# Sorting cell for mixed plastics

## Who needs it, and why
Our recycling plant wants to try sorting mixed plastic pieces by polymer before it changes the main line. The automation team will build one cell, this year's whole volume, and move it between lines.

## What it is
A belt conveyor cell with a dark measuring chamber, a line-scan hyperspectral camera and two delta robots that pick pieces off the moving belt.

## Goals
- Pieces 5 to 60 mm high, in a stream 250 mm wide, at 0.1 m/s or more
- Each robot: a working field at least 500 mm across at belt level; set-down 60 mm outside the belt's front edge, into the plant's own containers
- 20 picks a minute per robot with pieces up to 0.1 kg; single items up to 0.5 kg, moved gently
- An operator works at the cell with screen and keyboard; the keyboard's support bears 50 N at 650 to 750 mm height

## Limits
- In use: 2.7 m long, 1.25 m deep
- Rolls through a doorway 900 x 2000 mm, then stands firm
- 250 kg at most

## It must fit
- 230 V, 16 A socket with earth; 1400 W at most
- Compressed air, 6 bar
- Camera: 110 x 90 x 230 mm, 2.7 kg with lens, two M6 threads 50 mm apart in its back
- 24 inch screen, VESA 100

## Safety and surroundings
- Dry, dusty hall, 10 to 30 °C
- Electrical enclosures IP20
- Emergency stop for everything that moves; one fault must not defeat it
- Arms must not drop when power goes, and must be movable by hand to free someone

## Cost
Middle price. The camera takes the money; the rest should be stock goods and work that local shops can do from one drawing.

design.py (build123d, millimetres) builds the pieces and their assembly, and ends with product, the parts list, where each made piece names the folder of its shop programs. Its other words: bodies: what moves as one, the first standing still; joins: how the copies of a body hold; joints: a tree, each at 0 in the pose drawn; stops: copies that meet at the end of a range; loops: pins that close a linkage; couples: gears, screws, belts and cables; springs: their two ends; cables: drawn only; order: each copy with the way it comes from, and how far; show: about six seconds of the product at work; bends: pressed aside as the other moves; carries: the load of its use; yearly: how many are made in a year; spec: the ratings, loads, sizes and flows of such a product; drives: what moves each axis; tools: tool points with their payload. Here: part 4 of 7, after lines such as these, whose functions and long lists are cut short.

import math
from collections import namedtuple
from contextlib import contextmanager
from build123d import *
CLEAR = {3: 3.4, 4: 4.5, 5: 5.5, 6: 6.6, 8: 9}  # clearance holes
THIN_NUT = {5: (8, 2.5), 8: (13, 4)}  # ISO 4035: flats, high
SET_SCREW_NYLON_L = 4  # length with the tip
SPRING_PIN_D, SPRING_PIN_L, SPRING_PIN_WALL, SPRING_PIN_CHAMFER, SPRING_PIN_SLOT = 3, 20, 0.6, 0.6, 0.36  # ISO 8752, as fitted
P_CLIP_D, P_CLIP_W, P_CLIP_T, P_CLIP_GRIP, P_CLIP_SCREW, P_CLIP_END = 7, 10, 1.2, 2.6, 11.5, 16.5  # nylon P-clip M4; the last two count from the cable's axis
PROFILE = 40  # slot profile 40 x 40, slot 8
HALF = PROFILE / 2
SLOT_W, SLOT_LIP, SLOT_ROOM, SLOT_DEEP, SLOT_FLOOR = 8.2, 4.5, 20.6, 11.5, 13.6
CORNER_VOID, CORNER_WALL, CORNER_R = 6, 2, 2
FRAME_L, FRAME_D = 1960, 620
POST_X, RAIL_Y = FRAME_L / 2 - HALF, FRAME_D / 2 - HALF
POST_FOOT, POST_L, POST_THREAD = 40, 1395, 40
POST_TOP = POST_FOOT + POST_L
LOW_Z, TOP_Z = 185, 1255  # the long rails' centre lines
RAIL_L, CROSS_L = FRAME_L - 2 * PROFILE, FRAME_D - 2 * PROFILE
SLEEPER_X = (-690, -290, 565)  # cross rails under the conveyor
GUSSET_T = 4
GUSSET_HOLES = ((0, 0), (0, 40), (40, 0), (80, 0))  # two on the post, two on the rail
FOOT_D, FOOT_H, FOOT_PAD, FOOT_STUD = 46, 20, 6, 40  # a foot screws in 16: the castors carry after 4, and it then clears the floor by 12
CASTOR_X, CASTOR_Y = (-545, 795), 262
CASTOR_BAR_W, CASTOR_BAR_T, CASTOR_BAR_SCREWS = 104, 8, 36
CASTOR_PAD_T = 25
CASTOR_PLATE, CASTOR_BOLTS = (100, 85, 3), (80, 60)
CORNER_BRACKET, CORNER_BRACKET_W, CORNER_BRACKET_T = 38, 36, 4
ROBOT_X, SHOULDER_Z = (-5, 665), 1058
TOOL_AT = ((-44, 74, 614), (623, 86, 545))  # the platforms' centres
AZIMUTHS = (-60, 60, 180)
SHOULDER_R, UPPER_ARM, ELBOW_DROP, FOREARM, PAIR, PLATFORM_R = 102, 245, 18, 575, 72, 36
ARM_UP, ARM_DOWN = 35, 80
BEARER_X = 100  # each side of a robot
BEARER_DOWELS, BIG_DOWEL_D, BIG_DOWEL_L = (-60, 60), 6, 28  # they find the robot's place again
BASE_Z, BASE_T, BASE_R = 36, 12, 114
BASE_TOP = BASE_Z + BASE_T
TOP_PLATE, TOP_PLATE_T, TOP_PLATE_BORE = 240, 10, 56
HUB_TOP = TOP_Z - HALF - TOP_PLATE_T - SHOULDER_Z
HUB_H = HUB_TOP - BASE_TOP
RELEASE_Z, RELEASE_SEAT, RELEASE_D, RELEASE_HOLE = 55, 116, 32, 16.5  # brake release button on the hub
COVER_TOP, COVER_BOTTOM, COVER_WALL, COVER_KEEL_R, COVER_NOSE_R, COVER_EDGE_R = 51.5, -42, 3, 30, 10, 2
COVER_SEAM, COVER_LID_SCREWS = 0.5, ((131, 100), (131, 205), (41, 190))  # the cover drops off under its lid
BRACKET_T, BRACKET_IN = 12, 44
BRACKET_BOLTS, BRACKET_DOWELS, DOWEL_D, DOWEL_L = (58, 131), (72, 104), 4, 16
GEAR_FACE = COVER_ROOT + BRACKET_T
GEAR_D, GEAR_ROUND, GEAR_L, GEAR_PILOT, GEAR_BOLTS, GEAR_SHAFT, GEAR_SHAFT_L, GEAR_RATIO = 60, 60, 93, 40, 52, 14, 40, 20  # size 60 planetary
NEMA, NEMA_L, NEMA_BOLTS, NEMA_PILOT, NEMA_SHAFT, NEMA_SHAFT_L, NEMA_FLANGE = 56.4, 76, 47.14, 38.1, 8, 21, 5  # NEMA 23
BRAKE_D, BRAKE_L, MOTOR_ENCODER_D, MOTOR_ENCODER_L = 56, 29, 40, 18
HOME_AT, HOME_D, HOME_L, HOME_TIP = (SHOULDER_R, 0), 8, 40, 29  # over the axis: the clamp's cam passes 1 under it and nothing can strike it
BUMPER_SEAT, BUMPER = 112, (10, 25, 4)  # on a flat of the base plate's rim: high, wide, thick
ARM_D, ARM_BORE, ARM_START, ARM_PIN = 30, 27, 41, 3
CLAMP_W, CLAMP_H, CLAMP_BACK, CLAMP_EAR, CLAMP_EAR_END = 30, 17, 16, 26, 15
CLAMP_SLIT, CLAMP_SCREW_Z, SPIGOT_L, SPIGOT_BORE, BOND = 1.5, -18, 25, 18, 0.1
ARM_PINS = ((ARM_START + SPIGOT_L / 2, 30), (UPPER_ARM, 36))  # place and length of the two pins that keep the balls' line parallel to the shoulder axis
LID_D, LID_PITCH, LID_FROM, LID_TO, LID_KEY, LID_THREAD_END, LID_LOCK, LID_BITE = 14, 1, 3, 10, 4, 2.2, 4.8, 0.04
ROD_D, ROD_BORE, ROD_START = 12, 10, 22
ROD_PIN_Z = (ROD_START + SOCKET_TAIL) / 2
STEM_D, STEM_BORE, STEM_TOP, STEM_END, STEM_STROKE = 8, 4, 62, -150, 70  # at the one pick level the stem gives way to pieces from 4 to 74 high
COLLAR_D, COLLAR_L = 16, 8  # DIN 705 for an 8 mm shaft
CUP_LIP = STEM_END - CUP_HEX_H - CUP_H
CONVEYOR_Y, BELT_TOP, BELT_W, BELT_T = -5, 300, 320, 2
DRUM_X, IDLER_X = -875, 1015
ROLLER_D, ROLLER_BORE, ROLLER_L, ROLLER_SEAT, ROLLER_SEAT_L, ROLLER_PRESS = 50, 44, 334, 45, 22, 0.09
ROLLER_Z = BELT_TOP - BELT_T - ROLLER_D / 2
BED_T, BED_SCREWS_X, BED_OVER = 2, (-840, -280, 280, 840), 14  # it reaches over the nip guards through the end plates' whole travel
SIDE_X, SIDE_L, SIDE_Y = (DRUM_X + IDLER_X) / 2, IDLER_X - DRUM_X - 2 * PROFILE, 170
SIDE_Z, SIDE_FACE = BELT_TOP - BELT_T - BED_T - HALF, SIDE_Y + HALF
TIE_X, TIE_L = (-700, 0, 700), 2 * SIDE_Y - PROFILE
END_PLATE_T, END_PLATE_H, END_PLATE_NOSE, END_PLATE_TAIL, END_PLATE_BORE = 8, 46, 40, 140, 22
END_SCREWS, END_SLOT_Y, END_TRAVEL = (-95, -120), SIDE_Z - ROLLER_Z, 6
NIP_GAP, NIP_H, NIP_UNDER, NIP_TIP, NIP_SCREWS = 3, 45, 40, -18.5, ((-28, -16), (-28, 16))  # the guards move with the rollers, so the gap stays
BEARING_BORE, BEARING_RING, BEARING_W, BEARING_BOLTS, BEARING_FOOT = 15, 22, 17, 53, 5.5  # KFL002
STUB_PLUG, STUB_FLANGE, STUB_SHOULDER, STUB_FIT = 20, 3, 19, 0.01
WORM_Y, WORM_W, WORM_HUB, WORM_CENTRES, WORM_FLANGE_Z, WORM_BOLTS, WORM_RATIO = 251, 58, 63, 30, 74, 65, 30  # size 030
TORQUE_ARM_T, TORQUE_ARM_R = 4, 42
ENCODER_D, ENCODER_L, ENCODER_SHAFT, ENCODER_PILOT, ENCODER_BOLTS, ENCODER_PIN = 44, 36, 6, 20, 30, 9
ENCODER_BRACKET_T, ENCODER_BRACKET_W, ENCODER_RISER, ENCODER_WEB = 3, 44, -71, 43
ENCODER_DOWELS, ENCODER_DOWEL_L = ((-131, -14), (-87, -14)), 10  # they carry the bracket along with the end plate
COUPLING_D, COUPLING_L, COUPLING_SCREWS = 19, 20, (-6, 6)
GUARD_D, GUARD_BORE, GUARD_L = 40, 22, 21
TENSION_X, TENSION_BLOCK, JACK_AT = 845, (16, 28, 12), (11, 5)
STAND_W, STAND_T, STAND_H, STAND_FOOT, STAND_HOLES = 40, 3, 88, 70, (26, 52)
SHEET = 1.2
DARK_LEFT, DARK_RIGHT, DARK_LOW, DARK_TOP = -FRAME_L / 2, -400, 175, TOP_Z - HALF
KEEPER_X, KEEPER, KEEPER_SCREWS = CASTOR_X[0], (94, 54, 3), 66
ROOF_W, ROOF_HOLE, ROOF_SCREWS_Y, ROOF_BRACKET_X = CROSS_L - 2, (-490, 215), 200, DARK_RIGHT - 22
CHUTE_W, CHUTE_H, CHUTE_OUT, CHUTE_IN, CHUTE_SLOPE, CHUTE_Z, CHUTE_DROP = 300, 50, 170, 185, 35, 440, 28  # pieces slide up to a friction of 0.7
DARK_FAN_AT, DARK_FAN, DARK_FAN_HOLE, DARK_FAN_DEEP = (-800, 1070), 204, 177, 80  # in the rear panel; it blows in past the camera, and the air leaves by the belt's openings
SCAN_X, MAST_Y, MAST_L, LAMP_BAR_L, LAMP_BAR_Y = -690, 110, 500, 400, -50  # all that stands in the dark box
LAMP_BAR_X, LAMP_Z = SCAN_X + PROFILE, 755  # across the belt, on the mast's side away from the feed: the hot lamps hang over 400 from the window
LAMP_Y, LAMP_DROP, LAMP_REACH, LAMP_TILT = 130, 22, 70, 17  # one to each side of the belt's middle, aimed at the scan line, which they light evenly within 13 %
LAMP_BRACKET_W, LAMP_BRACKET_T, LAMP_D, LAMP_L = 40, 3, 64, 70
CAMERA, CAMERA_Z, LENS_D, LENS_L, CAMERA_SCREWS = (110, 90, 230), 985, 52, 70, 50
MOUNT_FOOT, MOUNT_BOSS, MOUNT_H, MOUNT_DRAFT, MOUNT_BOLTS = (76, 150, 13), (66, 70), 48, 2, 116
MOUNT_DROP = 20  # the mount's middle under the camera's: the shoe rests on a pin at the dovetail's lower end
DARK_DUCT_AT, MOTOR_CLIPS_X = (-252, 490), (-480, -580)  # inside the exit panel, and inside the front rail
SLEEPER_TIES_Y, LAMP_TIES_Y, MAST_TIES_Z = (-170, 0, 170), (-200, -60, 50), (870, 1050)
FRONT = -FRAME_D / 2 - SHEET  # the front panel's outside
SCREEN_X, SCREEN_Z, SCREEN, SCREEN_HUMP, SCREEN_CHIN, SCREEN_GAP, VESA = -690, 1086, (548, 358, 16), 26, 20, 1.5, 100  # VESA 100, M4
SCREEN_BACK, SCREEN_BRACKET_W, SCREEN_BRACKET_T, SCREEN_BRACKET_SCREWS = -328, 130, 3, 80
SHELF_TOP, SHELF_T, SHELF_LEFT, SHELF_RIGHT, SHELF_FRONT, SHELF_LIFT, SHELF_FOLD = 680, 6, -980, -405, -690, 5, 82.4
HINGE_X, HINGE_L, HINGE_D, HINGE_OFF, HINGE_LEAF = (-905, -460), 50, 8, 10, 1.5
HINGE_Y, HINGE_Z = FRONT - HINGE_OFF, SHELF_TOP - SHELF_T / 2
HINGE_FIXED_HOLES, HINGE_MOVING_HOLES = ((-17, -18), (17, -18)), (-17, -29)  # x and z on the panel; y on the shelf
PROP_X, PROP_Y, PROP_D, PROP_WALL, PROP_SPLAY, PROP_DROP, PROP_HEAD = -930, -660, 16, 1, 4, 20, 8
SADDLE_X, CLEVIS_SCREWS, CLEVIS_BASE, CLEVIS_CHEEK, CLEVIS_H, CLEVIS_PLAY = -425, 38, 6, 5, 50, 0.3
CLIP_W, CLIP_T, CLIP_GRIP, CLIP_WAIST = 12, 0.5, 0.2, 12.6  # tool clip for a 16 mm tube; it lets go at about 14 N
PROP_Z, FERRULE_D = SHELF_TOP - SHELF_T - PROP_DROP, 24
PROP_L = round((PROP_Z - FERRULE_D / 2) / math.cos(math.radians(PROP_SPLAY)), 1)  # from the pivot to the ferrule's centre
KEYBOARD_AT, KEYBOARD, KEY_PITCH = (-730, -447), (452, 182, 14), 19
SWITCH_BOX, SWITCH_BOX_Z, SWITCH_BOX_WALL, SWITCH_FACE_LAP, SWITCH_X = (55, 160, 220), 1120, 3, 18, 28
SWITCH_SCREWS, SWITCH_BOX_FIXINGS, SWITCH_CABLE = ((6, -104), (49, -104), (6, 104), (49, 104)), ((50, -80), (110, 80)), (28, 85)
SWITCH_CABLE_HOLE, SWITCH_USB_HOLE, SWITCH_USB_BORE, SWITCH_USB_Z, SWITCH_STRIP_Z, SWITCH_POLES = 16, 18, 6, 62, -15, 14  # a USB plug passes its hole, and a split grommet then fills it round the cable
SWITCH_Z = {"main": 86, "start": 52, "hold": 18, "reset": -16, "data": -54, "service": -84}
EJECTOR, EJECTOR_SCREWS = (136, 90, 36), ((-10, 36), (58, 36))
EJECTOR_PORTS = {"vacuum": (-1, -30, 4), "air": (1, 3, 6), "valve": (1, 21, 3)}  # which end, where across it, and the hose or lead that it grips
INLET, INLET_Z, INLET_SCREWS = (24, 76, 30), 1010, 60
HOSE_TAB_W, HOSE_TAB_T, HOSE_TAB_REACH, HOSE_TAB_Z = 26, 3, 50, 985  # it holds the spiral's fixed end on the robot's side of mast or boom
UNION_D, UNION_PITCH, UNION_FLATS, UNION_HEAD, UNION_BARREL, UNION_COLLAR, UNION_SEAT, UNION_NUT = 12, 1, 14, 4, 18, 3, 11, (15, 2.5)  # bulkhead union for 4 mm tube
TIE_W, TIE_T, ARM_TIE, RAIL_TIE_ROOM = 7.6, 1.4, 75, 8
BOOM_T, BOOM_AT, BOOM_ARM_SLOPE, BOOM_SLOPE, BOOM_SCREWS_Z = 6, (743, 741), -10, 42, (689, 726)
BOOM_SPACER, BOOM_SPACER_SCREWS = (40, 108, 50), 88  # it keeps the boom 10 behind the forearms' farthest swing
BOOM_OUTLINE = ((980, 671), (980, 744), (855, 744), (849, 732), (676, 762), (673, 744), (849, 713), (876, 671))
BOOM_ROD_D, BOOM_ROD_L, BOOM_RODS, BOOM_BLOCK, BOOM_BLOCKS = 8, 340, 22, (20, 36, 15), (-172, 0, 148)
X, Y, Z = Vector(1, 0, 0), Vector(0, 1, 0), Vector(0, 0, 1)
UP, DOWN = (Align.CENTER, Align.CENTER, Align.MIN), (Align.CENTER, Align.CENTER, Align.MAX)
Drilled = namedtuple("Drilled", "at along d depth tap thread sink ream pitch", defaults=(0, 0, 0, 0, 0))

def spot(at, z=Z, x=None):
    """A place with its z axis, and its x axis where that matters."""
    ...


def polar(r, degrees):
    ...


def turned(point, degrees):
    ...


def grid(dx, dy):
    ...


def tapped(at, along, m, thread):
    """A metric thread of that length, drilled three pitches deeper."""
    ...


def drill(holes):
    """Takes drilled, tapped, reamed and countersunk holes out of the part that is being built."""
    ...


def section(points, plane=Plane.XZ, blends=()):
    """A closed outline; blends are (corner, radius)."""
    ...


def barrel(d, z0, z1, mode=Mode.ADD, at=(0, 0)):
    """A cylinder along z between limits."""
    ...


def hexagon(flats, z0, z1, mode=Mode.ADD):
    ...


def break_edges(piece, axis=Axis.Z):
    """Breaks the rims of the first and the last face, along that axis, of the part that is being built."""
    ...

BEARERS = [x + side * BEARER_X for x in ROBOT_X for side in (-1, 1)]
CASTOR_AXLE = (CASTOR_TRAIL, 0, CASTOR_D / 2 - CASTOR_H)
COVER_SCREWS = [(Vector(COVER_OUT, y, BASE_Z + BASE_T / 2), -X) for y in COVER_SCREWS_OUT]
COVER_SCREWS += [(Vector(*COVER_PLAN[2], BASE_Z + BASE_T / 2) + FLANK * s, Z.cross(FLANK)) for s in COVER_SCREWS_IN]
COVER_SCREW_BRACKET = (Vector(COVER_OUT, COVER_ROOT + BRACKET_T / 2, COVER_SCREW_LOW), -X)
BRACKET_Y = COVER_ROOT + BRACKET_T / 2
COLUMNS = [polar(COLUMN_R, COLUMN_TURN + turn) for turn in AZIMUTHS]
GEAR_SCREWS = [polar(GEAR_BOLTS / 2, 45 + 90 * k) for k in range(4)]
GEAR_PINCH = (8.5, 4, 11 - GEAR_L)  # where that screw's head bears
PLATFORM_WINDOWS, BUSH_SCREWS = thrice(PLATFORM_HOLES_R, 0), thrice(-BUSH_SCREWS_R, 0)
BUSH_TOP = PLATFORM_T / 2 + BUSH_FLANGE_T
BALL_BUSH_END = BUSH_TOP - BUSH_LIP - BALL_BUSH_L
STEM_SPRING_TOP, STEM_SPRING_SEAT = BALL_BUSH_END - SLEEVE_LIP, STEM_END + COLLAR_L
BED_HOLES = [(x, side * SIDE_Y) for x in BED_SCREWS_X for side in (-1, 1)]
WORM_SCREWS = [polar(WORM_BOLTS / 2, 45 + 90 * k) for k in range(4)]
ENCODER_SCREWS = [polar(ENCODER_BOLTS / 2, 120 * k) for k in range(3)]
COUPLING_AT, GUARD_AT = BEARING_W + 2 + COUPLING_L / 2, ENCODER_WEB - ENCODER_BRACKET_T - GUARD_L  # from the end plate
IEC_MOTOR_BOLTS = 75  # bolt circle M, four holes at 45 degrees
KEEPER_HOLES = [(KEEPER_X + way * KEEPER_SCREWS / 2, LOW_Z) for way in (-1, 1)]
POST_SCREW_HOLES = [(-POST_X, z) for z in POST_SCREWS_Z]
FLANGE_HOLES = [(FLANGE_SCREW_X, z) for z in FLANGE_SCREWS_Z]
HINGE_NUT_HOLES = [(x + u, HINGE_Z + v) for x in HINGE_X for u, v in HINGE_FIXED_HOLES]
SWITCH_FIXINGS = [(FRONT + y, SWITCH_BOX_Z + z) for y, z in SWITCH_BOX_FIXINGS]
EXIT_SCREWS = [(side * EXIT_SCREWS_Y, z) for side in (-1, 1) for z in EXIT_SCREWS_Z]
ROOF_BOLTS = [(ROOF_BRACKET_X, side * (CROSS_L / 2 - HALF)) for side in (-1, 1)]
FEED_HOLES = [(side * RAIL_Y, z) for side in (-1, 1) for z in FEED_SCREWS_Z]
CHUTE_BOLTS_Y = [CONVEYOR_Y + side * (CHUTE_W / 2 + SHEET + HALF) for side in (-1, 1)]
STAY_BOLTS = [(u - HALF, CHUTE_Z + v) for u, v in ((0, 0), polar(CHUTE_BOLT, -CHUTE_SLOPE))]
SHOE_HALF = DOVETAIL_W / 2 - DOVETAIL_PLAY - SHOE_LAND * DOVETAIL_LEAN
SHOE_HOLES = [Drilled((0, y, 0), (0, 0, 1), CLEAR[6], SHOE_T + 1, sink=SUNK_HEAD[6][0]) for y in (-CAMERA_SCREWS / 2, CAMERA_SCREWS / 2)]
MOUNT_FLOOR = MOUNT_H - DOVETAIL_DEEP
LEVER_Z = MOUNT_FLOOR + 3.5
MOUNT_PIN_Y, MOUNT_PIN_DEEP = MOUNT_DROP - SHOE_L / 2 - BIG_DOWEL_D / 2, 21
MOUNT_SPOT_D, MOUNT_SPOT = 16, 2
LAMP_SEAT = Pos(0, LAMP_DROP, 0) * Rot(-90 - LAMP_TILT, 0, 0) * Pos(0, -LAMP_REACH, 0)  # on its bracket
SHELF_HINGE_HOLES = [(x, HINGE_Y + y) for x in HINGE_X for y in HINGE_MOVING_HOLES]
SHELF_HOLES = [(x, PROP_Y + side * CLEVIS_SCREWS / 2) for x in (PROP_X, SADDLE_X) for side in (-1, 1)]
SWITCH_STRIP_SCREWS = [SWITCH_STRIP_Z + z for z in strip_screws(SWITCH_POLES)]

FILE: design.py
# ================================================================ vacuum
BOOM_PIVOT = spot((BOOM_AT[0], FRAME_D / 2 + BOOM_SPACER[2] + BOOM_T, BOOM_AT[1]), -Y, X)  # on the boom bracket's back
BOOM_SPACER_Z = sum(BOOM_SCREWS_Z) / 2
BOOM_SPACER_HOLES = [Drilled((0, way * BOOM_SPACER_SCREWS / 2, BOOM_SPACER[2]), (0, 0, -1), CLEAR[6], BOOM_SPACER[2] + 1) for way in (-1, 1)]

BOOM_SPACER_HOLES += [tapped((0, z - BOOM_SPACER_Z, BOOM_SPACER[2]), (0, 0, -1), 6, 12) for z in BOOM_SCREWS_Z]
BOOM_EJECTOR_SCREWS = [polar(s, BOOM_ARM_SLOPE) for s in (EJECTOR_SCREWS[0][0] - 42, EJECTOR_SCREWS[1][0] - 42)]
BOOM_HOLES = [tapped((0, 0, BOOM_T), (0, 0, -1), 6, BOOM_T + 2)] + [tapped((*p, BOOM_T), (0, 0, -1), 4, BOOM_T + 2) for p in BOOM_EJECTOR_SCREWS]
BOOM_BLOCK_HOLES = [Drilled((0, 0, BOOM_BLOCK[2]), (0, 0, -1), CLEAR[6], BOOM_BLOCK[2] + 1)]
BOOM_BLOCK_HOLES += [Drilled((-BOOM_BLOCK[0] / 2, y, BOOM_BLOCK[2] / 2), (1, 0, 0), BOOM_ROD_D + 0.1, BOOM_BLOCK[0] + 1) for y in (-BOOM_RODS / 2, BOOM_RODS / 2)]
BOOM_BLOCK_HOLES += [tapped((0, y, BOOM_BLOCK[2]), (0, 0, -1), 4, 6) for y in (-BOOM_RODS / 2, BOOM_RODS / 2)]


def make_boom_bracket(broken=True):
    with BuildPart() as bracket:
        with BuildSketch() as outline:
            add(section([(x - BOOM_AT[0], z - BOOM_AT[1]) for x, z in BOOM_OUTLINE], Plane.XY))
            fillet(outline.vertices(), 3)
            with Locations(*[(POST_X - BOOM_AT[0], z - BOOM_AT[1]) for z in BOOM_SCREWS_Z]):
                Circle(CLEAR[6] / 2, mode=Mode.SUBTRACT)
        extrude(amount=BOOM_T, dir=Z)
        drill(BOOM_HOLES)
        if broken:
            break_edges(bracket)
    return bracket.part


def make_boom_spacer():
    with BuildPart() as spacer:
        Box(*BOOM_SPACER, align=UP)
        drill(BOOM_SPACER_HOLES)
    return spacer.part


def make_boom_block():
    with BuildPart() as clamp:
        Box(*BOOM_BLOCK, align=UP)
        drill(BOOM_BLOCK_HOLES)
    return clamp.part


def make_boom_rod():
    with BuildPart() as rod:
        barrel(BOOM_ROD_D, 0, BOOM_ROD_L)
    return rod.part


def make_ejector():
    """Its seat is z = 0 and its body lies behind it; vacuum leaves at -x; air, and the lead of valve and vacuum switch, enter at +x."""
    with BuildPart() as ejector:
        Box(*EJECTOR, align=DOWN)
        fillet(ejector.edges().filter_by(Axis.Z), 8)
        with Locations(*EJECTOR_SCREWS):
            Hole(CLEAR[4] / 2)
        for side, y, hose in EJECTOR_PORTS.values():
            with Locations(spot((side * EJECTOR[0] / 2, y, -EJECTOR[2] / 2), X * side)):
                barrel(12, 0, 8)
                barrel(hose + 0.2, -6, 8, Mode.SUBTRACT)
    return ejector.part


def make_hose_tab():
    with BuildPart() as tab:
        with BuildSketch():
            with Locations((HOSE_TAB_REACH / 2, 0)):
                SlotCenterToCenter(HOSE_TAB_REACH, HOSE_TAB_W)
            Circle(CLEAR[6] / 2, mode=Mode.SUBTRACT)
            with Locations((HOSE_TAB_REACH, 0)):
                Circle(UNION_D / 2 + 0.2, mode=Mode.SUBTRACT)
        extrude(amount=HOSE_TAB_T)
    return tab.part


UNION_ENDS = (-UNION_BARREL - UNION_COLLAR, UNION_HEAD + UNION_COLLAR)


def make_hose_union():
    """Its head bears on z = 0; a 4 mm tube pushes into each end."""
    with BuildPart() as union:
        hexagon(UNION_FLATS, 0, UNION_HEAD)
        barrel(UNION_D, -UNION_BARREL, 0)
        barrel(9, *UNION_ENDS)  # release collars
        for end in UNION_ENDS:
            barrel(4, end, end - math.copysign(UNION_SEAT, end), Mode.SUBTRACT)
        Hole(1.5)
    return union.part


def make_union_nut():
    with BuildPart() as nut:
        hexagon(UNION_NUT[0], 0, UNION_NUT[1])
        Hole(UNION_D / 2)
    return nut.part


def make_air_inlet():
    """Its seat is z = 0; the shop's hose plugs on below, and two hoses leave at the top."""
    wide, high, deep = INLET
    with BuildPart() as inlet:
        Box(wide, high, deep, align=UP)
        fillet(inlet.edges().filter_by(Axis.Z), 3)
        with GridLocations(1, INLET_SCREWS, 1, 2):
            Hole(CLEAR[4] / 2)
        barrel(20, deep, deep + 10)  # pressure knob
        with Locations(spot((0, -high / 2, deep / 2), -Y)):
            barrel(12, 0, 22)  # plug of a DN 7.2 coupling
            barrel(7.2, 0, 22, Mode.SUBTRACT)
        with Locations(*[spot((0, high / 2, z), Y) for z in (8, 22)]):
            barrel(11, 0, 8)
            barrel(6.2, -4, 8, Mode.SUBTRACT)
    return inlet.part


def make_arm_tie():
    with BuildPart() as tie:
        Cylinder(ARM_D / 2 + TIE_T, TIE_W)
        Hole(ARM_D / 2)
    return tie.part


def make_rail_tie(room):
    """Round a profile, with so much room for the cables behind it."""
    with BuildPart() as tie:
        with BuildSketch(Plane.YZ), Locations((room / 2, 0)):
            RectangleRounded(PROFILE + room + 2 * TIE_T, PROFILE + 2 * TIE_T, CORNER_R + TIE_T)
            RectangleRounded(PROFILE + room, PROFILE, CORNER_R, mode=Mode.SUBTRACT)
        extrude(amount=TIE_W / 4, both=True)
    return tie.part


# ================================================================ where each copy stands, in the order of assembly
PLACES, BODIES, JOINS, JOINTS, LOOPS, COUPLES, DRIVES, STOPS, SPRINGS, TOOLS = {}, {"frame": []}, [], [], [], [], [], [], [], []
BENCHES = [[]]  # the steps of the whole, and of each group that is being built aside


def xyz(v):
    return [round(c, 4) for c in Vector(v)]


def point(place, p=(0, 0, 0)):
    return (place * Pos(Vector(p))).position


def heading(place, v=Z):
    return point(place, v) - place.position


def copy(piece, place, body="frame"):
    PLACES.setdefault(piece, []).append(place)
    name = f"{piece}-{len(PLACES[piece])}"
    BODIES.setdefault(body, []).append(name)
    return name


def step(names, way, travel, **more):
    BENCHES[-1].append({"put": names, **more} if "path" in more else {"put": names, "from": xyz(way), "travel": travel, **more})


def put(piece, place, way=Z, travel=40, body="frame"):
    """One copy, brought in from that way."""
    name = copy(piece, place, body)
    step([name], way, travel)
    return name


def reach_in(piece, place, *moves, body="frame"):
    """One copy that comes round a corner; the moves lead from its place outward."""
    step([copy(piece, place, body)], None, None, path=[xyz(move) for move in moves])


def put_unit(parts, way, travel):
    """The parts of one bought unit, each (piece, place) or (piece, place, body), in one step."""
    names = [copy(*part) for part in parts]
    step(names, way, travel)
    return names


def put_all(piece, places, travel=45, body="frame"):
    """Screws, nuts and pins, each along its own z axis."""
    names, ways = [copy(piece, place, body) for place in places], {}
    for name, place in zip(names, places):
        ways.setdefault(tuple(xyz(heading(place))), []).append(name)
    for way, together in ways.items():
        step(together, way, travel)
    return names


def screws(piece, places, over=0, body="frame"):
    """Screws whose heads bear so far over those places."""
    return put_all(piece, [place * Pos(0, 0, over) for place in places], float(piece.rpartition("x")[2]) + 2, body)


def slot_nuts(places, m=6):
    """Hammer nuts under places on a profile's face, x along the slot: dropped in and turned a quarter."""
    for place in places:
        name = copy(f"Slot nut M{m}", place * Pos(0, 0, -SLOT_LIP))
        step([name], heading(place), 12, turn={"at": xyz(place.position), "axis": xyz(heading(place)), "angle": 90})
    return places


def clinch_nuts(places, sheet, body="frame", piece="Clinch nut M4"):
    JOINS.extend([nut, sheet, "press"] for nut in put_all(piece, places, 6, body))


def hard_clinch_nuts(places, sheet):
    """Stainless sheet takes the hardened kind, in the same hole."""
    clinch_nuts(places, sheet, piece="Hard clinch nut M4")


def pull_tie(piece, place, held, body="frame"):
    """Drawn as a closed band, without its head"""
    tie = copy(piece, place, body)
    BENCHES[-1].append({"put": [tie], "in_place": "tied"})
    JOINS.append([tie, held, "tie"])


@contextmanager
def group(name, way, travel, **more):
    BENCHES.append([])
    yield
    steps = BENCHES.pop()
    BENCHES[-1].append({"group": name, "steps": steps})
    step(["@" + name], way, travel, **more)


def hinge(name, on, at, axis, **more):
    """A hinge that moves the body of the same name."""
    JOINTS.append({"name": name, "type": "hinge", "on": on, "moves": name, "at": xyz(at), "axis": xyz(axis), **more})


def core_screws(ends):
    """M8 through a profile into the core of the one that butts on it; ends are (the crossed profile's centre, the way out)."""
    screws("Cap screw M8x50", [spot(Vector(at) + way * (HALF - SLOT_DEEP), way) for at, way in ends])


def fit_gusset(end, side, z, rise):
    """On the outside of a corner: end and side say which post, rise whether its tip points up or down."""
    corner, out = Vector(end * POST_X, side * FRAME_D / 2, z), Y * side
    places = slot_nuts([spot(corner - X * end * u + Z * rise * v, out, X if u else Z) for u, v in GUSSET_HOLES])
    put("Gusset", spot(corner + out * GUSSET_T / 2, (X * -end).cross(Z * rise), X * -end), out, 20)
    screws("Button screw M6x12", places, GUSSET_T)


def build_frame():
    put("Low rail", Pos(0, -RAIL_Y, LOW_Z))
    for x in SLEEPER_X:
        put("Cross rail", spot((x, 0, LOW_Z), Z, Y), Y)
    put("Low rail", spot((0, RAIL_Y, LOW_Z), -Z, X), Y)
    core_screws([((x, side * RAIL_Y, LOW_Z), Y * side) for side in (-1, 1) for x in SLEEPER_X])
    bar_z = LOW_Z - HALF - CASTOR_BAR_T
    for x in CASTOR_X:
        places = slot_nuts([spot((x + u, v, LOW_Z - HALF), -Z, X) for u, v in grid(CASTOR_BAR_SCREWS, 2 * RAIL_Y)])
        put("Castor bar", Pos(x, 0, bar_z), -Z)
        screws("Sunk screw M6x16", places, CASTOR_BAR_T)
        for side in (-1, 1):
            seat, k = Pos(x, side * CASTOR_Y, bar_z - CASTOR_PAD_T), len(PLACES.get("Castor plate", ())) + 1
            swivel, wheel, axle = f"castor {k} swivel", f"castor {k} wheel", seat * spot(CASTOR_AXLE, Y)
            put("Castor pad", seat, -Z)
            put_unit([("Castor plate", seat), ("Castor fork", seat, swivel), ("Castor wheel", axle, wheel), ("Castor tyre", axle, wheel)], -Z, 30)
            screws("Button screw M8x35", [seat * spot((u, v, 0), -Z) for u, v in grid(*CASTOR_BOLTS)], CASTOR_PLATE[2])
            hinge(swivel, "frame", seat.position, Z)
            hinge(wheel, swivel, axle.position, Y)
    for end in (-1, 1):
        for side in (-1, 1):
            floor = Pos(end * POST_X, side * RAIL_Y, 0)
            with group(f"post {len(PLACES.get('Post', ())) + 1}", X * end, 50):
                put("Post", floor * spot((0, 0, POST_FOOT + POST_L / 2), X, Z))
                put("Thin nut M8", floor * Pos(0, 0, POST_FOOT - THIN_NUT[8][1]), -Z)
                put_unit([("Foot", floor), ("Foot pad", floor)], -Z, FOOT_STUD + 5)
            fit_gusset(end, side, LOW_Z, -1 if (end, side) == (1, -1) else 1)


def hold_motor_cable():
    """Clips inside the front rail, each on a washer that bridges the slot, and ties under the first cross rail"""
    places = slot_nuts([spot((x, HALF - RAIL_Y, LOW_Z), Y, X) for x in MOTOR_CLIPS_X], 4)
    put_all("Large washer M4", places, 10)
    put_all("P-clip", [place * Pos(0, 0, 1) * Rot(0, 0, -90) * Pos(-P_CLIP_SCREW, 0, 0) for place in places], 10)
    screws("Button screw M4x12", places, 1 + P_CLIP_GRIP)
    for y in SLEEPER_TIES_Y:
        pull_tie("Rail tie", spot((SLEEPER_X[0], y, LOW_Z), -X, Y), "Cross rail-1")


def build_top_frame():
    with group("top frame", Z, 250):
        put("Front top rail", Pos(0, -RAIL_Y, TOP_Z))
        for x in BEARERS:
            put("Robot bearer", spot((x, 0, TOP_Z), Z, Y), Y)
        put("Rear top rail", Pos(0, RAIL_Y, TOP_Z), Y)
        core_screws([((x, side * RAIL_Y, TOP_Z), Y * side) for side in (-1, 1) for x in BEARERS])
    for end in (-1, 1):
        for side in (-1, 1):
            fit_gusset(end, side, TOP_Z, -1)


def shoulder_angle(robot, azimuth, tool):
    """Degrees below level at which an arm holds the platform's centre there."""
    p = turned(Vector(tool) - Vector(ROBOT_X[robot], 0, SHOULDER_Z), -azimuth)
    out, down, crank = p.X + PLATFORM_R - SHOULDER_R, -p.Z, math.hypot(UPPER_ARM, ELBOW_DROP)
    span = math.hypot(out, down)
    opening = math.acos((span**2 + crank**2 + p.Y**2 - FOREARM**2) / (2 * span * crank))
    return math.degrees(math.atan2(down, out) - opening - math.atan2(ELBOW_DROP, UPPER_ARM))


def arm_places(robot, k):
    """An arm's fixed frame, its turned frame at the shoulder, and its angle."""
    angle = shoulder_angle(robot, AZIMUTHS[k], TOOL_AT[robot])
    fixed = Pos(ROBOT_X[robot], 0, SHOULDER_Z) * Rot(0, 0, AZIMUTHS[k])
    return fixed, fixed * Pos(SHOULDER_R, 0, 0) * Rot(0, angle, 0), angle


def build_shoulder(robot, k):
    """Bracket, gearbox, motor and upper arm, on the bench."""
    fixed, arm, angle = arm_places(robot, k)
    shoulder, rotor = f"robot {robot + 1} shoulder {k + 1}", f"robot {robot + 1} rotor {k + 1}"
    face, axis = fixed * spot((SHOULDER_R, GEAR_FACE, 0), -Y, X), heading(fixed, Y)
    motor = face * Pos(0, 0, -GEAR_L)
    bracket = put("Drive bracket", face)
    pins = [put(piece, fixed * Pos(x, BRACKET_Y, BASE_Z - DOWEL_L / 2), Z, 12) for piece, x in zip(("Diamond pin 4x16", "Dowel 4x16"), BRACKET_DOWELS)]
    JOINS.extend([pin, bracket, "press"] for pin in pins)
    _, output, hub = put_unit([("Gearbox housing", face), ("Gearbox output", arm * spot((0, GEAR_FACE, 0), -Y, X), shoulder), ("Gearbox input", face, rotor)], axis, 50)
    screws("Button screw M5x20", [face * Pos(*p) for p in GEAR_SCREWS], BRACKET_T)
    stator, shaft, _, _ = put_unit([("Stepper stator", motor), ("Stepper rotor", motor, rotor), ("Motor brake", motor * Pos(0, 0, -NEMA_L)), ("Motor encoder", motor * Pos(0, 0, -NEMA_L - BRAKE_L))], axis, 30)
    screws("Cap screw M4x12", [motor * spot((*p, 0), -Z) for p in grid(NEMA_BOLTS, NEMA_BOLTS)], NEMA_FLANGE)
    put_all("Cap screw M4x12", [face * spot(GEAR_PINCH, Y)], body=rotor)
    with group(f"{shoulder} arm", -axis, 35):
        clamp = put("Shoulder clamp", arm, body=shoulder)
        tube = put("Upper arm tube", arm * spot((ARM_START, 0, 0), X, Y), heading(arm, X), 30, shoulder)
        elbow = put("Elbow", arm * spot((UPPER_ARM, 0, 0), -X, -Y), heading(arm, X), 20, shoulder)
        for (along, length), holder in zip(ARM_PINS, (clamp, elbow)):
            JOINS.append([put(f"Dowel {ARM_PIN}x{length}", arm * spot((along, -length / 2, 0), Y), axis, length + 5, shoulder), holder, "press"])
    screws("Cap screw M5x25", [arm * spot((-CLAMP_BACK, 0, CLAMP_SCREW_Z), -X)], body=shoulder)
    JOINS.extend([[hub, shaft, "clamp"], [clamp, output, "clamp"], [tube, clamp, "glue"], [elbow, tube, "glue"]])  # epoxy; the pins go in while it is wet
    hinge(shoulder, "frame", arm.position, axis, range=[round(-ARM_UP - angle, 1), round(ARM_DOWN - angle, 1)])
    hinge(rotor, "frame", arm.position, axis)
    COUPLES.append({"follows": rotor, "drive": shoulder, "ratio": GEAR_RATIO, "between": [hub, output], "unit": True})
    DRIVES.append({"joint": shoulder, "by": [stator, shaft], "rated": 17, "peak": 34, "speed": 180, "brake": True})  # half of 1.9 N m, and all of it, x 20 x 0.9


def build_tool(robot):
    centre, platform, stem = Pos(*TOOL_AT[robot]), f"robot {robot + 1} platform", f"robot {robot + 1} stem"
    put("Platform", centre, body=platform)
    with group(f"robot {robot + 1} bush", Z, 60):
        bush = put("Stem bush", centre, body=platform)
        balls = put("Ball bush", centre * Pos(0, 0, BALL_BUSH_END), -Z, 30, platform)
    JOINS.append([balls, bush, "press"])
    screws("Button screw M3x10", [centre * Pos(*p, BUSH_TOP) for p in BUSH_SCREWS], body=platform)
    sleeve = put("Stem sleeve", centre, -Z, 20, platform)
    JOINS.append([sleeve, balls, "press"])
    put("Stem", centre, Z, 170, stem)
    spring = put("Stem spring", centre * Pos(0, 0, STEM_SPRING_SEAT), -Z, 120, platform)
    collars = []
    for z, way in ((STEM_END, -Z), (BUSH_TOP, Z)):
        collars.append(put("Stem collar", centre * Pos(0, 0, z), way, 120, stem))
        screws("Set screw M4x4", [centre * spot((STEM_D / 2 + 4, 0, z + COLLAR_L / 2), X)], body=stem)
    _, cup = put_unit([("Cup fitting", centre * Pos(0, 0, STEM_END), stem), ("Suction cup", centre * Pos(0, 0, STEM_END), stem)], -Z, 10)
    put("Tube fitting", centre * Pos(0, 0, STEM_TOP), Z, 10, stem)
    SPRINGS.append({"copy": spring, "from": [platform, xyz(point(centre, (0, 0, STEM_SPRING_TOP)))], "to": [stem, xyz(point(centre, (0, 0, STEM_SPRING_SEAT)))]})
    STOPS.extend([{"joint": stem, "at": STEM_STROKE, "between": [collars[0], sleeve]}, {"joint": stem, "at": 0, "between": [collars[1], bush]}])
    TOOLS.append({"on": cup, "at": xyz(point(centre, (0, 0, CUP_LIP))), "payload_kg": 0.5})  # the cup holds 11 N: 0.5 kg moved gently, and at full speed the sorted pieces, of 0.1 kg at most


def build_forearms(robot):
    platform = f"robot {robot + 1} platform"
    with group(f"robot {robot + 1} tool", -Z, 20):
        build_tool(robot)
    for k in range(3):
        fixed, arm, _ = arm_places(robot, k)
        shoulder = f"robot {robot + 1} shoulder {k + 1}"
        for side, letter in ((1, "a"), (-1, "b")):
            rod, out = f"robot {robot + 1} rod {k + 1}{letter}", heading(fixed, Y * side)
            upper = point(arm, (UPPER_ARM, side * PAIR / 2, -ELBOW_DROP))
            lower = Vector(TOOL_AT[robot]) + heading(fixed, (PLATFORM_R, side * PAIR / 2, 0))
            run = (lower - upper).normalized()
            ends = [spot(upper, run, out), spot(lower, -run, out)]
            with group(rod, heading(fixed, X), 60):
                tube = put("Forearm rod", ends[0] * Pos(0, 0, ROD_START), body=rod)
                for end in ends:
                    socket = put("Socket", end, -heading(end), 20, rod)
                    pin = put("Spring pin", end * spot((0, SPRING_PIN_L / 2, ROD_PIN_Z), Y, X), heading(end, Y), SPRING_PIN_L + 5, rod)
                    JOINS.extend([[socket, tube, "glue"], [pin, socket, "press"]])  # epoxy, in a length jig, takes up the play; the pin goes in while it is wet
            for ball, body in ((upper, shoulder), (lower, platform)):
                put("Ball stud", spot(ball, -out, Z), out, 35, body)  # screwed home on its collar, with thread locker
            put_all("Socket lid", [end * spot((0, 0, 0), X, Z) for end in ends], 10, rod)
            for lock in [end * spot((LID_LOCK, 0, LID_BITE - LID_D / 2), -Z) for end in ends]:
                put_unit([("Set screw M3x4", lock, rod), ("Set screw tip", lock, rod)], heading(lock), SET_SCREW_NYLON_L + 2)
            JOINTS.append({"name": rod, "type": "ball", "on": shoulder, "moves": rod, "at": xyz(upper), "axis": xyz(out)})
            if (k, side) == (0, 1):
                JOINTS.append({"name": platform, "type": "ball", "on": rod, "moves": platform, "at": xyz(lower), "axis": xyz(out)})
            else:
                LOOPS.append({"between": [rod, platform], "type": "ball", "at": xyz(lower), "axis": xyz(out)})
    stem = f"robot {robot + 1} stem"
    JOINTS.append({"name": stem, "type": "slide", "on": platform, "moves": stem, "at": list(TOOL_AT[robot]), "axis": [0, 0, 1], "range": [0, STEM_STROKE], "holds_by": "load"})  # the round stem can also turn in its bush


def build_robot(robot):
    centre = Pos(ROBOT_X[robot], 0, SHOULDER_Z)
    with group(f"robot {robot + 1}", -Z, 40, path=[[0, 0, -30], [-15 - 35 * robot, 0, 0], [0, -900, 0]]):
        base = put("Base plate", centre * Pos(0, 0, BASE_Z))
        for k in range(3):
            fixed = arm_places(robot, k)[0]
            JOINS.append([put("Bumper", fixed * spot((BUMPER_SEAT, 0, BASE_Z + BASE_T / 2), X, Z), heading(fixed, X), 10), base, "glue"])  # self-adhesive
            put("Home switch", fixed * Pos(*HOME_AT, HOME_TIP))
            put("Switch nut", fixed * Pos(*HOME_AT, BASE_Z - HOME_D / 2), -Z, 12)
            with group(f"robot {robot + 1} drive {k + 1}", -Z, 60):
                build_shoulder(robot, k)
            screws("Sunk screw M6x25", [fixed * Pos(x, BRACKET_Y, BASE_TOP) for x in BRACKET_BOLTS])
        put_all("Hub column", [centre * Pos(*p, BASE_TOP) for p in COLUMNS], 10)
        screws("Sunk screw M8x25", [centre * spot((*p, BASE_Z), -Z) for p in COLUMNS])
        with group(f"robot {robot + 1} hub", Z, HUB_H + 5):
            button = centre * spot((RELEASE_SEAT, 0, BASE_TOP + RELEASE_Z), X)
            put("Hub shell", centre * Pos(0, 0, BASE_TOP))
            put_unit([("Release button", button), ("Release head", button)], X, 20)
            put("Panel nut", button * Pos(0, 0, -10), -X, 15)
        with group(f"robot {robot + 1} top", Z, 40):
            top = put("Top plate", centre * Pos(0, 0, HUB_TOP))
            JOINS.extend([pin, top, "press"] for pin in put_all("Dowel 6x28", [centre * Pos(BEARER_X, y, HUB_TOP) for y in BEARER_DOWELS], 15))
        screws("Sunk screw M8x25", [centre * Pos(*p, HUB_TOP + TOP_PLATE_T) for p in COLUMNS])
        for k in range(3):
            fixed = arm_places(robot, k)[0]
            put("Cover lid", fixed, Z, 15)
            screws("Sunk screw M3x8", [fixed * Pos(*p, COVER_TOP) for p in COVER_LID_SCREWS])
            put("Motor cover", fixed, -Z, BASE_TOP - COVER_BOTTOM)
            screws("Button screw M3x10", [fixed * spot(at, -way) for at, way in COVER_SCREWS])
            screws("Button screw M3x8", [fixed * spot(COVER_SCREW_BRACKET[0], X)])
        build_forearms(robot)
    screws("Cap screw M6x40", [centre * Pos(*p, HUB_TOP + TOP_PLATE_T) for p in grid(2 * BEARER_X, 2 * BEARER_X)], PROFILE - SLOT_DEEP)


def along_conveyor(x, side, out):
    """A place on a roller's axis, so far out from the belt's middle on that side: x toward the conveyor's end, z outward."""
    return spot((x, CONVEYOR_Y + side * out, ROLLER_Z), Y * side, X * math.copysign(1, x))


def on_side_rail(x, side):
    return spot((x, CONVEYOR_Y + side * SIDE_FACE, SIDE_Z), Y * side, X)


def build_roller(x, body, stubs):
    with group(body, X * math.copysign(1, x), 60):
        tube = put("Roller tube", along_conveyor(x, 1, 0), body=body)
        for side, piece in zip((-1, 1), stubs):
            JOINS.append([put(piece, along_conveyor(x, side, ROLLER_L / 2), Y * side, STUB_PLUG + 5, body), tube, "press"])
    hinge(body, "frame", (x, CONVEYOR_Y, ROLLER_Z), Y)
    return tube


def fit_end_plate(x, side, body):
    """The plate with its nip guard and bearing, slid over the stub; its two screws' places come back."""
    end, seat = math.copysign(1, x), along_conveyor(x, side, SIDE_FACE + END_PLATE_T)
    places = slot_nuts([on_side_rail(x + end * u, side) for u in END_SCREWS])
    with group(f"end plate {len(PLACES.get('End plate', ())) + 1}", Y * side, 110):
        put("End plate", spot(point(seat, (0, 0, -END_PLATE_T / 2)), (X * end).cross(Z), X * end))
        put("Nip guard", spot(point(seat, (0, 0, -END_PLATE_T)), Y * -side, X * end), Y * -side, 10)
        screws("Tapping screw 4.2x19", [seat * Pos(*p) for p in NIP_SCREWS])
    put_unit([("Bearing housing", seat), ("Bearing ring", seat * Rot(0, 0, 90), body)], Y * side, 100)
    screws("Button screw M6x12", [seat * Pos(u, 0, 0) for u in (-BEARING_BOLTS / 2, BEARING_BOLTS / 2)], BEARING_FOOT)
    screws("Set screw M4x4", [seat * spot((0, BEARING_BORE / 2 + 4, BEARING_W - 3), Y)], body=body)
    return places


def fit_belt_drive(places):
    box, stub_place = Pos(DRUM_X, CONVEYOR_Y + WORM_Y, ROLLER_Z), along_conveyor(DRUM_X, 1, ROLLER_L / 2)
    flange_place, side_place = box * spot((WORM_CENTRES, 0, WORM_FLANGE_Z), -Z, Y), box * spot((0, -WORM_W / 2, 0), -Y, X)
    screws("Button screw M6x16", places[:1], END_PLATE_T)
    put("Drive key", stub_place, heading(stub_place, X), 10, "drum")
    put("Torque arm spacer", places[1] * Pos(0, 0, END_PLATE_T), Y, 10)
    with group("gearmotor", Y, WORM_HUB + 10):
        _, wheel, worm = put_unit([("Worm housing", box), ("Worm wheel", along_conveyor(DRUM_X, 1, WORM_Y), "drum"), ("Worm", box * Pos(WORM_CENTRES, 0, 0), "belt rotor")], Z, 10)
        stator, _, shaft = put_unit([("Belt motor", flange_place), ("Belt motor cowl", flange_place), ("Belt motor shaft", flange_place, "belt rotor")], Z, 40)
        screws("Hex bolt M5x16", [flange_place * Pos(*polar(IEC_MOTOR_BOLTS / 2, 45 + 90 * k)) for k in range(4)], 8)
        put("Torque arm", spot(point(side_place, (0, 0, TORQUE_ARM_T)), Y, -X), -Y, 10)
        screws("Button screw M6x12", [side_place * Pos(*p) for p in WORM_SCREWS], TORQUE_ARM_T)
    screws("Cap screw M6x40", places[1:], WORM_Y - WORM_W / 2 - SIDE_FACE)
    put("Shaft washer", along_conveyor(DRUM_X, 1, WORM_Y + WORM_HUB / 2), Y, 10, "drum")
    screws("Button screw M5x12", [along_conveyor(DRUM_X, 1, WORM_Y + WORM_HUB / 2)], 2, "drum")
    hinge("belt rotor", "frame", flange_place.position, Z)
    COUPLES.append({"follows": "belt rotor", "drive": "drum", "ratio": WORM_RATIO, "between": [worm, wheel], "unit": True})
    DRIVES.append({"joint": "drum", "by": [stator, shaft], "rated": 25, "peak": 45, "speed": 270})  # 1.27 N m x 30 x 0.66


def fit_belt_encoder(places):
    foot = spot((IDLER_X, CONVEYOR_Y - SIDE_FACE - END_PLATE_T, ROLLER_Z), -Y, X)
    face, coupling = foot * Pos(0, 0, ENCODER_WEB), foot * Pos(0, 0, COUPLING_AT) * Rot(0, 0, 90)
    plate = f"End plate-{len(PLACES['End plate'])}"
    JOINS.extend([pin, plate, "press"] for pin in put_all("Dowel 4x10", [foot * Pos(*p, ENCODER_BRACKET_T - ENCODER_DOWEL_L) for p in ENCODER_DOWELS], 12))
    put("Coupling", coupling, -Y, 20, "idler")
    with group("encoder", -Y, 30):
        put("Encoder bracket", foot)
        put_unit([("Belt encoder", face), ("Belt encoder shaft", face, "idler")], -Y, 25)
        put("Coupling guard", foot * Pos(0, 0, GUARD_AT), Y, 15)
        screws("Cap screw M3x30", [face * spot((*p, 0), -Z) for p in ENCODER_SCREWS], ENCODER_BRACKET_T + GUARD_L)
    screws("Button screw M6x20", places, END_PLATE_T + ENCODER_BRACKET_T)
    screws("Set screw M4x6", [coupling * spot((ENCODER_SHAFT / 2 + 6, 0, z), X) for z in COUPLING_SCREWS], body="idler")


def build_conveyor():
    centre = Pos(SIDE_X, CONVEYOR_Y, SIDE_Z)
    corners = [spot((x, CONVEYOR_Y + side * SIDE_FACE, LOW_Z + HALF), Z, X * side) for x in SLEEPER_X for side in (-1, 1)]
    feet = slot_nuts([corner * spot((0, y, 0), Z, Y) for corner in corners for y in STAND_HOLES])
    with group("conveyor", Z, POST_TOP):
        put("Side rail", centre * Pos(0, -SIDE_Y, 0))
        for x in TIE_X:
            put("Conveyor tie", centre * spot((x, 0, 0), Z, Y), Y)
        put("Side rail", centre * spot((0, SIDE_Y, 0), -Z, X), Y)
        core_screws([(point(centre, (x, side * SIDE_Y, 0)), Y * side) for side in (-1, 1) for x in TIE_X])
        places = slot_nuts([centre * Pos(*p, HALF) for p in BED_HOLES])
        put("Slider bed", centre * Pos(0, 0, HALF))
        screws("Button screw M6x12", places, BED_T)
        drum = build_roller(DRUM_X, "drum", ("Roller stub", "Drive stub"))
        idler = build_roller(IDLER_X, "idler", ("Encoder stub", "Roller stub"))
        belt = copy("Belt", Pos(SIDE_X, CONVEYOR_Y, ROLLER_Z))
        BENCHES[-1].append({"put": [belt], "in_place": "threaded"})  # it opens at its lace, which is drawn as plain belt
        screws("Button screw M6x16", fit_end_plate(DRUM_X, -1, "drum") + fit_end_plate(IDLER_X, 1, "idler"), END_PLATE_T)
        fit_belt_drive(fit_end_plate(DRUM_X, 1, "drum"))
        fit_belt_encoder(fit_end_plate(IDLER_X, -1, "idler"))
        for side in (-1, 1):
            place, = slot_nuts([on_side_rail(TENSION_X, side)])
            with group(f"jack {len(PLACES.get('Tension block', ())) + 1}", Y * side, 20):
                put("Tension block", place)
                screws("Set screw M5x40", [place * spot((IDLER_X - END_PLATE_TAIL - TENSION_X, *JACK_AT), -X)], 40)
                put("Thin nut M5", place * spot((TENSION_BLOCK[0] / 2, *JACK_AT), X), X, 25)
            screws("Button screw M6x20", [place], TENSION_BLOCK[2])
        places = slot_nuts([on_side_rail(x, side) for x in SLEEPER_X for side in (-1, 1)])
        for corner in corners:
            put("Conveyor stand", corner, heading(corner, Y), 20)
        screws("Button screw M6x12", places, STAND_T)
    screws("Button screw M6x12", feet, STAND_T)
    COUPLES.append({"follows": "idler", "drive": "drum", "between": [idler, drum], "belt": belt})


def bolt(places, grip, screw="Button screw M6x12", nut="Nut M6", body="frame"):
    """Screws at those places, with a nut behind the grip."""
    screws(screw, places, body=body)
    put_all(nut, [place * spot((0, 0, -grip), -Z) for place in places], 12, body)


def panel_unit(piece, place, sheet, body="frame"):
    """A unit with an M16 barrel through a sheet, and its nut."""
    name = put(piece, place, heading(place), 20, body)
    put("Panel nut", place * spot((0, 0, -sheet), -Z), -heading(place), 16, body)
    return name


DARK_DUCT = spot((DARK_RIGHT - SHEET, *DARK_DUCT_AT), -X, Z)


def stand_exit_panel():
    with group("exit panel", Z, POST_TOP):
        panel = put("Exit panel", Pos(DARK_RIGHT, 0, 0))
        hard_clinch_nuts([spot((x, side * (FRAME_D / 2 - SHEET), z), Y * -side) for x, z in FLANGE_HOLES for side in (-1, 1)], panel)
        hard_clinch_nuts([spot((DARK_RIGHT - SHEET, *p), -X) for p in EXIT_SCREWS], panel)
        screws("Button screw M4x6", [spot((DARK_RIGHT, *p), X) for p in EXIT_SCREWS])

def build_optics():
    mast_face = MAST_Y - HALF
    hangers = slot_nuts([spot((SCAN_X, side * RAIL_Y, DARK_TOP), -Z, X) for side in (-1, 1)])
    with group("optics", -Z, 30, path=[[0, 0, -5], [0, -900, 0]]):
        put("Camera bearer", spot((SCAN_X, 0, DARK_TOP - HALF), Z, Y))
        mast = put("Camera mast", spot((SCAN_X, MAST_Y, DARK_TOP - PROFILE - MAST_L / 2), X, Z), -Z)
        core_screws([((SCAN_X, MAST_Y, DARK_TOP - HALF), Z)])
        corners = [spot((SCAN_X + HALF, MAST_Y, LAMP_Z + way * HALF), Z * way, Y * -way) for way in (-1, 1)]
        places = slot_nuts([corner * spot((0, 0, HALF), Y, Z) for corner in corners])
        with group("lamp bar", X, 30):
            bar = put("Lamp bar", spot((LAMP_BAR_X, LAMP_BAR_Y, LAMP_Z), Z, Y))
            seats = slot_nuts([corner * Pos(0, HALF, 0) for corner in corners])
            put_all("Corner bracket", corners, 20)
            screws("Button screw M6x12", seats, CORNER_BRACKET_T)
        screws("Button screw M6x12", places, CORNER_BRACKET_T)
        for side in (-1, 1):
            pivot, = slot_nuts([spot((LAMP_BAR_X + HALF, CONVEYOR_Y + side * LAMP_Y, LAMP_Z), X, -Y)])
            lamp = pivot * LAMP_SEAT
            put("Lamp bracket", pivot, X, 20)
            screws("Button screw M6x12", [pivot], LAMP_BRACKET_T)
            put_unit([("Lamp housing", lamp), ("Halogen bulb", lamp)], heading(lamp), 20)
            put("Lamp nut", lamp * spot((0, 0, -LAMP_BRACKET_T), -Z), -heading(lamp), 16)
        mount = spot((SCAN_X, mast_face, CAMERA_Z - MOUNT_DROP), -Y, X)
        places = slot_nuts([mount * spot((0, y, 0), Z, Y) for y in (-MOUNT_BOLTS / 2, MOUNT_BOLTS / 2)])
        with group("camera mount", -Y, 20):
            casting = put("Camera mount", mount)
            JOINS.append([put("Dowel 6x28", mount * Pos(0, MOUNT_PIN_Y, MOUNT_FLOOR - MOUNT_PIN_DEEP), -Y, 35), casting, "press"])
        screws("Button screw M6x20", places, MOUNT_FOOT[2] - MOUNT_SPOT)
        with group("camera", Z, 65, path=[[0, 0, 65], [0, -200, 0]]):
            body = Pos(SCAN_X, CONVEYOR_Y, CAMERA_Z)
            put("Camera", body)
            put("Lens", body * Pos(0, 0, -CAMERA[2] / 2), -Z, 10)
            put("Camera shoe", mount * Pos(0, MOUNT_DROP, MOUNT_FLOOR), Y, 20)
            screws("Sunk screw M6x20", [mount * spot((0, MOUNT_DROP + hole.at[1], MOUNT_FLOOR), -Z) for hole in SHOE_HOLES])
        put("Clamping lever", mount * spot((SHOE_HALF + 20, 0, LEVER_Z), X, -Y), X, 25)
    for place, side in zip(hangers, (-1, 1)):
        reach_in("Washer M6", place * Pos(0, 0, PROFILE - SLOT_DEEP), -20 * Z, 100 * side * Y)
        reach_in("Cap screw M6x40", place * Pos(0, 0, PROFILE - SLOT_DEEP + 1.6), -60 * Z, 100 * side * Y)
    for y in LAMP_TIES_Y:
        pull_tie("Rail tie", spot((LAMP_BAR_X, y, LAMP_Z), X, Y), bar)
    for z in MAST_TIES_Z:
        pull_tie("Rail tie", spot((SCAN_X, MAST_Y, z), Y, Z), mast)


def build_switch_box():
    box = Pos(DARK_RIGHT, FRONT, SWITCH_BOX_Z)
    wide, deep, _ = SWITCH_BOX
    with group("switch box", -Y, deep + 20):
        put("Switch box", box)
        put("Switch strip", box * spot((wide / 2, deep - SWITCH_BOX_WALL, SWITCH_STRIP_Z), -Y, X), -Y, deep)
        screws("Tapping screw 2.9x9.5", [box * spot((wide / 2, deep, z), Y) for z in SWITCH_STRIP_SCREWS])
    screws("Tapping screw 4.2x9.5", [spot((DARK_RIGHT, *p), -X) for p in SWITCH_FIXINGS], SHEET)
    put("Split grommet", box * spot((SWITCH_CABLE[0], deep - SWITCH_BOX_WALL, SWITCH_USB_Z), Y), Y, 15)


def fit_switch_face():
    face = spot((DARK_RIGHT, FRONT, SWITCH_BOX_Z), -Y, X)
    units = {"main": "Guarded switch", "data": "Data socket", "service": "Service socket"}
    with group("switch face", -Y, 30):
        put("Switch face", face)
        for job, z in SWITCH_Z.items():
            panel_unit(units.get(job, "Push button"), face * Pos(SWITCH_X, z, SHEET), SHEET)
    screws("Tapping screw 2.9x9.5", [face * Pos(*p) for p in SWITCH_SCREWS], SHEET)


def close_dark_box():
    top = DARK_TOP + SHEET
    places = slot_nuts([spot((SCAN_X, y, DARK_TOP), Z, Y) for y in (-ROOF_SCREWS_Y, ROOF_SCREWS_Y)])
    put("Roof", Pos(0, 0, DARK_TOP), Z, 220)
    screws("Button screw M6x12", places, SHEET)
    put("Grommet", Pos(*ROOF_HOLE, DARK_TOP), Z, 15)
    for x, y in ROOF_BOLTS:
        inward = Y * -math.copysign(1, y)
        places = slot_nuts([spot((x, math.copysign(CROSS_L / 2, y), TOP_Z), inward, X)])
        put("Corner bracket", spot((x, math.copysign(CROSS_L / 2, y), top), Z, inward.cross(Z)), Z, 50)
        screws("Button screw M6x12", places, CORNER_BRACKET_T)
        bolt([Pos(x, y, top + CORNER_BRACKET_T)], CORNER_BRACKET_T + 2 * SHEET)
    JOINS.append([put("Short trunking", DARK_DUCT, -X, 40), "Exit panel-1", "glue"])  # self-adhesive
    places = slot_nuts([spot((DARK_LEFT, *p), -X, Z) for p in FEED_HOLES])
    with group("feed panel", -X, 200):
        outside = DARK_LEFT - SHEET
        put("Feed panel", spot((outside, 0, 0), X, Y))
        put("Feed chute", Pos(outside - HALF, CONVEYOR_Y, CHUTE_Z) * Rot(0, CHUTE_SLOPE, 0), Vector(-1, 0, math.tan(math.radians(CHUTE_SLOPE))).normalized(), CHUTE_IN + 40)
        for side, y in zip((-1, 1), CHUTE_BOLTS_Y):
            cheek = CONVEYOR_Y + side * (CHUTE_W / 2 + SHEET)
            root, tip = (spot((outside + u, cheek, z), Y * side) for u, z in STAY_BOLTS)
            put("Chute stay", spot((outside, cheek - side * SHEET / 2, 0), -Y, X), Y * side, 30)
            put("Corner bracket", spot((outside, cheek, CHUTE_Z), -X, (Y * side).cross(-X)), Y * side, 30)
            bolt([spot((outside - CORNER_BRACKET_T, y, CHUTE_Z), -X)], CORNER_BRACKET_T + SHEET)
            bolt([root * Pos(0, 0, CORNER_BRACKET_T)], CORNER_BRACKET_T + 2 * SHEET)
            bolt([tip], 2 * SHEET, "Button screw M6x8")
    screws("Button screw M6x12", places, SHEET)
    for side in (1, -1):
        def on_panel(p, along=X):
            return spot((p[0], side * FRAME_D / 2, p[1]), Y * side, along)
        posts, rail = slot_nuts([on_panel(p, Z) for p in POST_SCREW_HOLES]), slot_nuts([on_panel(p) for p in KEEPER_HOLES])
        if side == 1:
            panel = put("Rear panel", spot((0, FRAME_D / 2 + SHEET, 0), -Y, X), Y, 30)
            JOINS.append([put("Dark box fan", on_panel(DARK_FAN_AT) * Pos(0, 0, SHEET), Y, DARK_FAN_DEEP + 5), panel, "snap"])
        else:
            with group("front panel", -Y, 30):
                panel = put("Front panel", on_panel((0, 0)))
                hard_clinch_nuts([spot((x, -FRAME_D / 2, z), Y) for x, z in HINGE_NUT_HOLES], panel)
            put("Panel keeper", on_panel((KEEPER_X, LOW_Z)) * Pos(0, 0, SHEET), -Y, 20)
        screws("Button screw M6x12", posts, SHEET)
        screws("Button screw M6x12", rail, SHEET + KEEPER[2] * (side == -1))
        screws("Button screw M4x6", [on_panel(p) for p in FLANGE_HOLES], SHEET)


def build_station():
    places = slot_nuts([Pos(SCREEN_X + way * SCREEN_BRACKET_SCREWS / 2, -RAIL_Y, TOP_Z + HALF) for way in (-1, 1)])
    with group("screen", -Y, 80):
        back = spot((SCREEN_X, SCREEN_BACK, SCREEN_Z), -Y, X)
        put_unit([("Screen", back), ("Screen glass", back)], -Y, 10)
        put("Screen bracket", Pos(SCREEN_X, 0, TOP_Z + HALF), Y, 20)
        screws("Button screw M4x10", [back * spot((*p, 0), -Z) for p in grid(VESA, VESA)], SCREEN_BRACKET_T)
    screws("Button screw M6x12", places, SCREEN_BRACKET_T)
    underside, pivot = SHELF_TOP - SHELF_T, Pos(PROP_X, PROP_Y, PROP_Z) * Rot(0, PROP_SPLAY, 0)
    for x in HINGE_X:
        pin = Pos(x, HINGE_Y, HINGE_Z)
        leaves = put_unit([("Hinge fixed leaf", pin), ("Hinge moving leaf", pin, "shelf")], -Y, 20)
        screws("Button screw M4x6", [spot((x + u, FRONT, HINGE_Z + v), -Y) for u, v in HINGE_FIXED_HOLES], HINGE_LEAF)
    with group("shelf", -Y, 60):
        shelf = put("Shelf", Pos(0, 0, SHELF_TOP), body="shelf")
        clevis = put("Prop clevis", Pos(PROP_X, PROP_Y, underside), -Z, 20, "shelf")
        saddle = put("Prop saddle", Pos(SADDLE_X, PROP_Y, underside), -Z, 20, "shelf")
        bolt([Pos(*p, SHELF_TOP) for p in SHELF_HOLES], SHELF_T + CLEVIS_BASE, "Button screw M4x16", "Nut M4", "shelf")
        clip = Pos(SADDLE_X, PROP_Y, underside - CLEVIS_BASE)
        put("Prop clip", clip, -Z, 30, "shelf")
        screws("Tapping screw 2.9x6.5", [clip * spot((0, 0, 0), -Z)], CLIP_T, "shelf")
        prop = put("Prop", pivot, -heading(pivot), 40, "prop")
        JOINS.append([put("Ferrule", pivot * Pos(0, 0, -PROP_L), -heading(pivot), 25, "prop"), prop, "press"])
        cheeks = PROP_D + 2 * CLEVIS_PLAY + 2 * CLEVIS_CHEEK
        bolt([spot((PROP_X, PROP_Y - cheeks / 2, PROP_Z), -Y)], cheeks, "Cap screw M4x35", "Lock nut M4", "shelf")
    bolt([Pos(*p, SHELF_TOP) for p in SHELF_HINGE_HOLES], SHELF_T + HINGE_LEAF, "Button screw M4x12", "Nut M4", "shelf")
    put("Keyboard", Pos(*KEYBOARD_AT, SHELF_TOP), Z, 30, "keyboard")
    hinge("shelf", "frame", (HINGE_X[0], HINGE_Y, HINGE_Z), X, range=[-SHELF_LIFT, SHELF_FOLD], after={"prop": 90 + PROP_SPLAY}, holds_by=leaves)  # in use the prop carries it; the hinges only brake its fall
    hinge("prop", "shelf", pivot.position, -Y, range=[0, 90 + PROP_SPLAY], after={"shelf": -SHELF_LIFT}, holds_by="hand")
    JOINTS.append({"name": "keyboard", "type": "slide", "on": "shelf", "moves": "keyboard", "at": [*KEYBOARD_AT, SHELF_TOP], "axis": [0, 0, 1], "range": [0, 30], "loose": True})
    STOPS.extend([{"joint": "prop", "at": 0, "between": [prop, clevis]}, {"joint": "prop", "at": 90 + PROP_SPLAY, "between": [prop, saddle]}])
    STOPS.extend([{"joint": "shelf", "at": -SHELF_LIFT, "between": [shelf, leaves[0]]}, {"joint": "shelf", "at": SHELF_FOLD, "between": [clevis, "Front panel-1"]}])
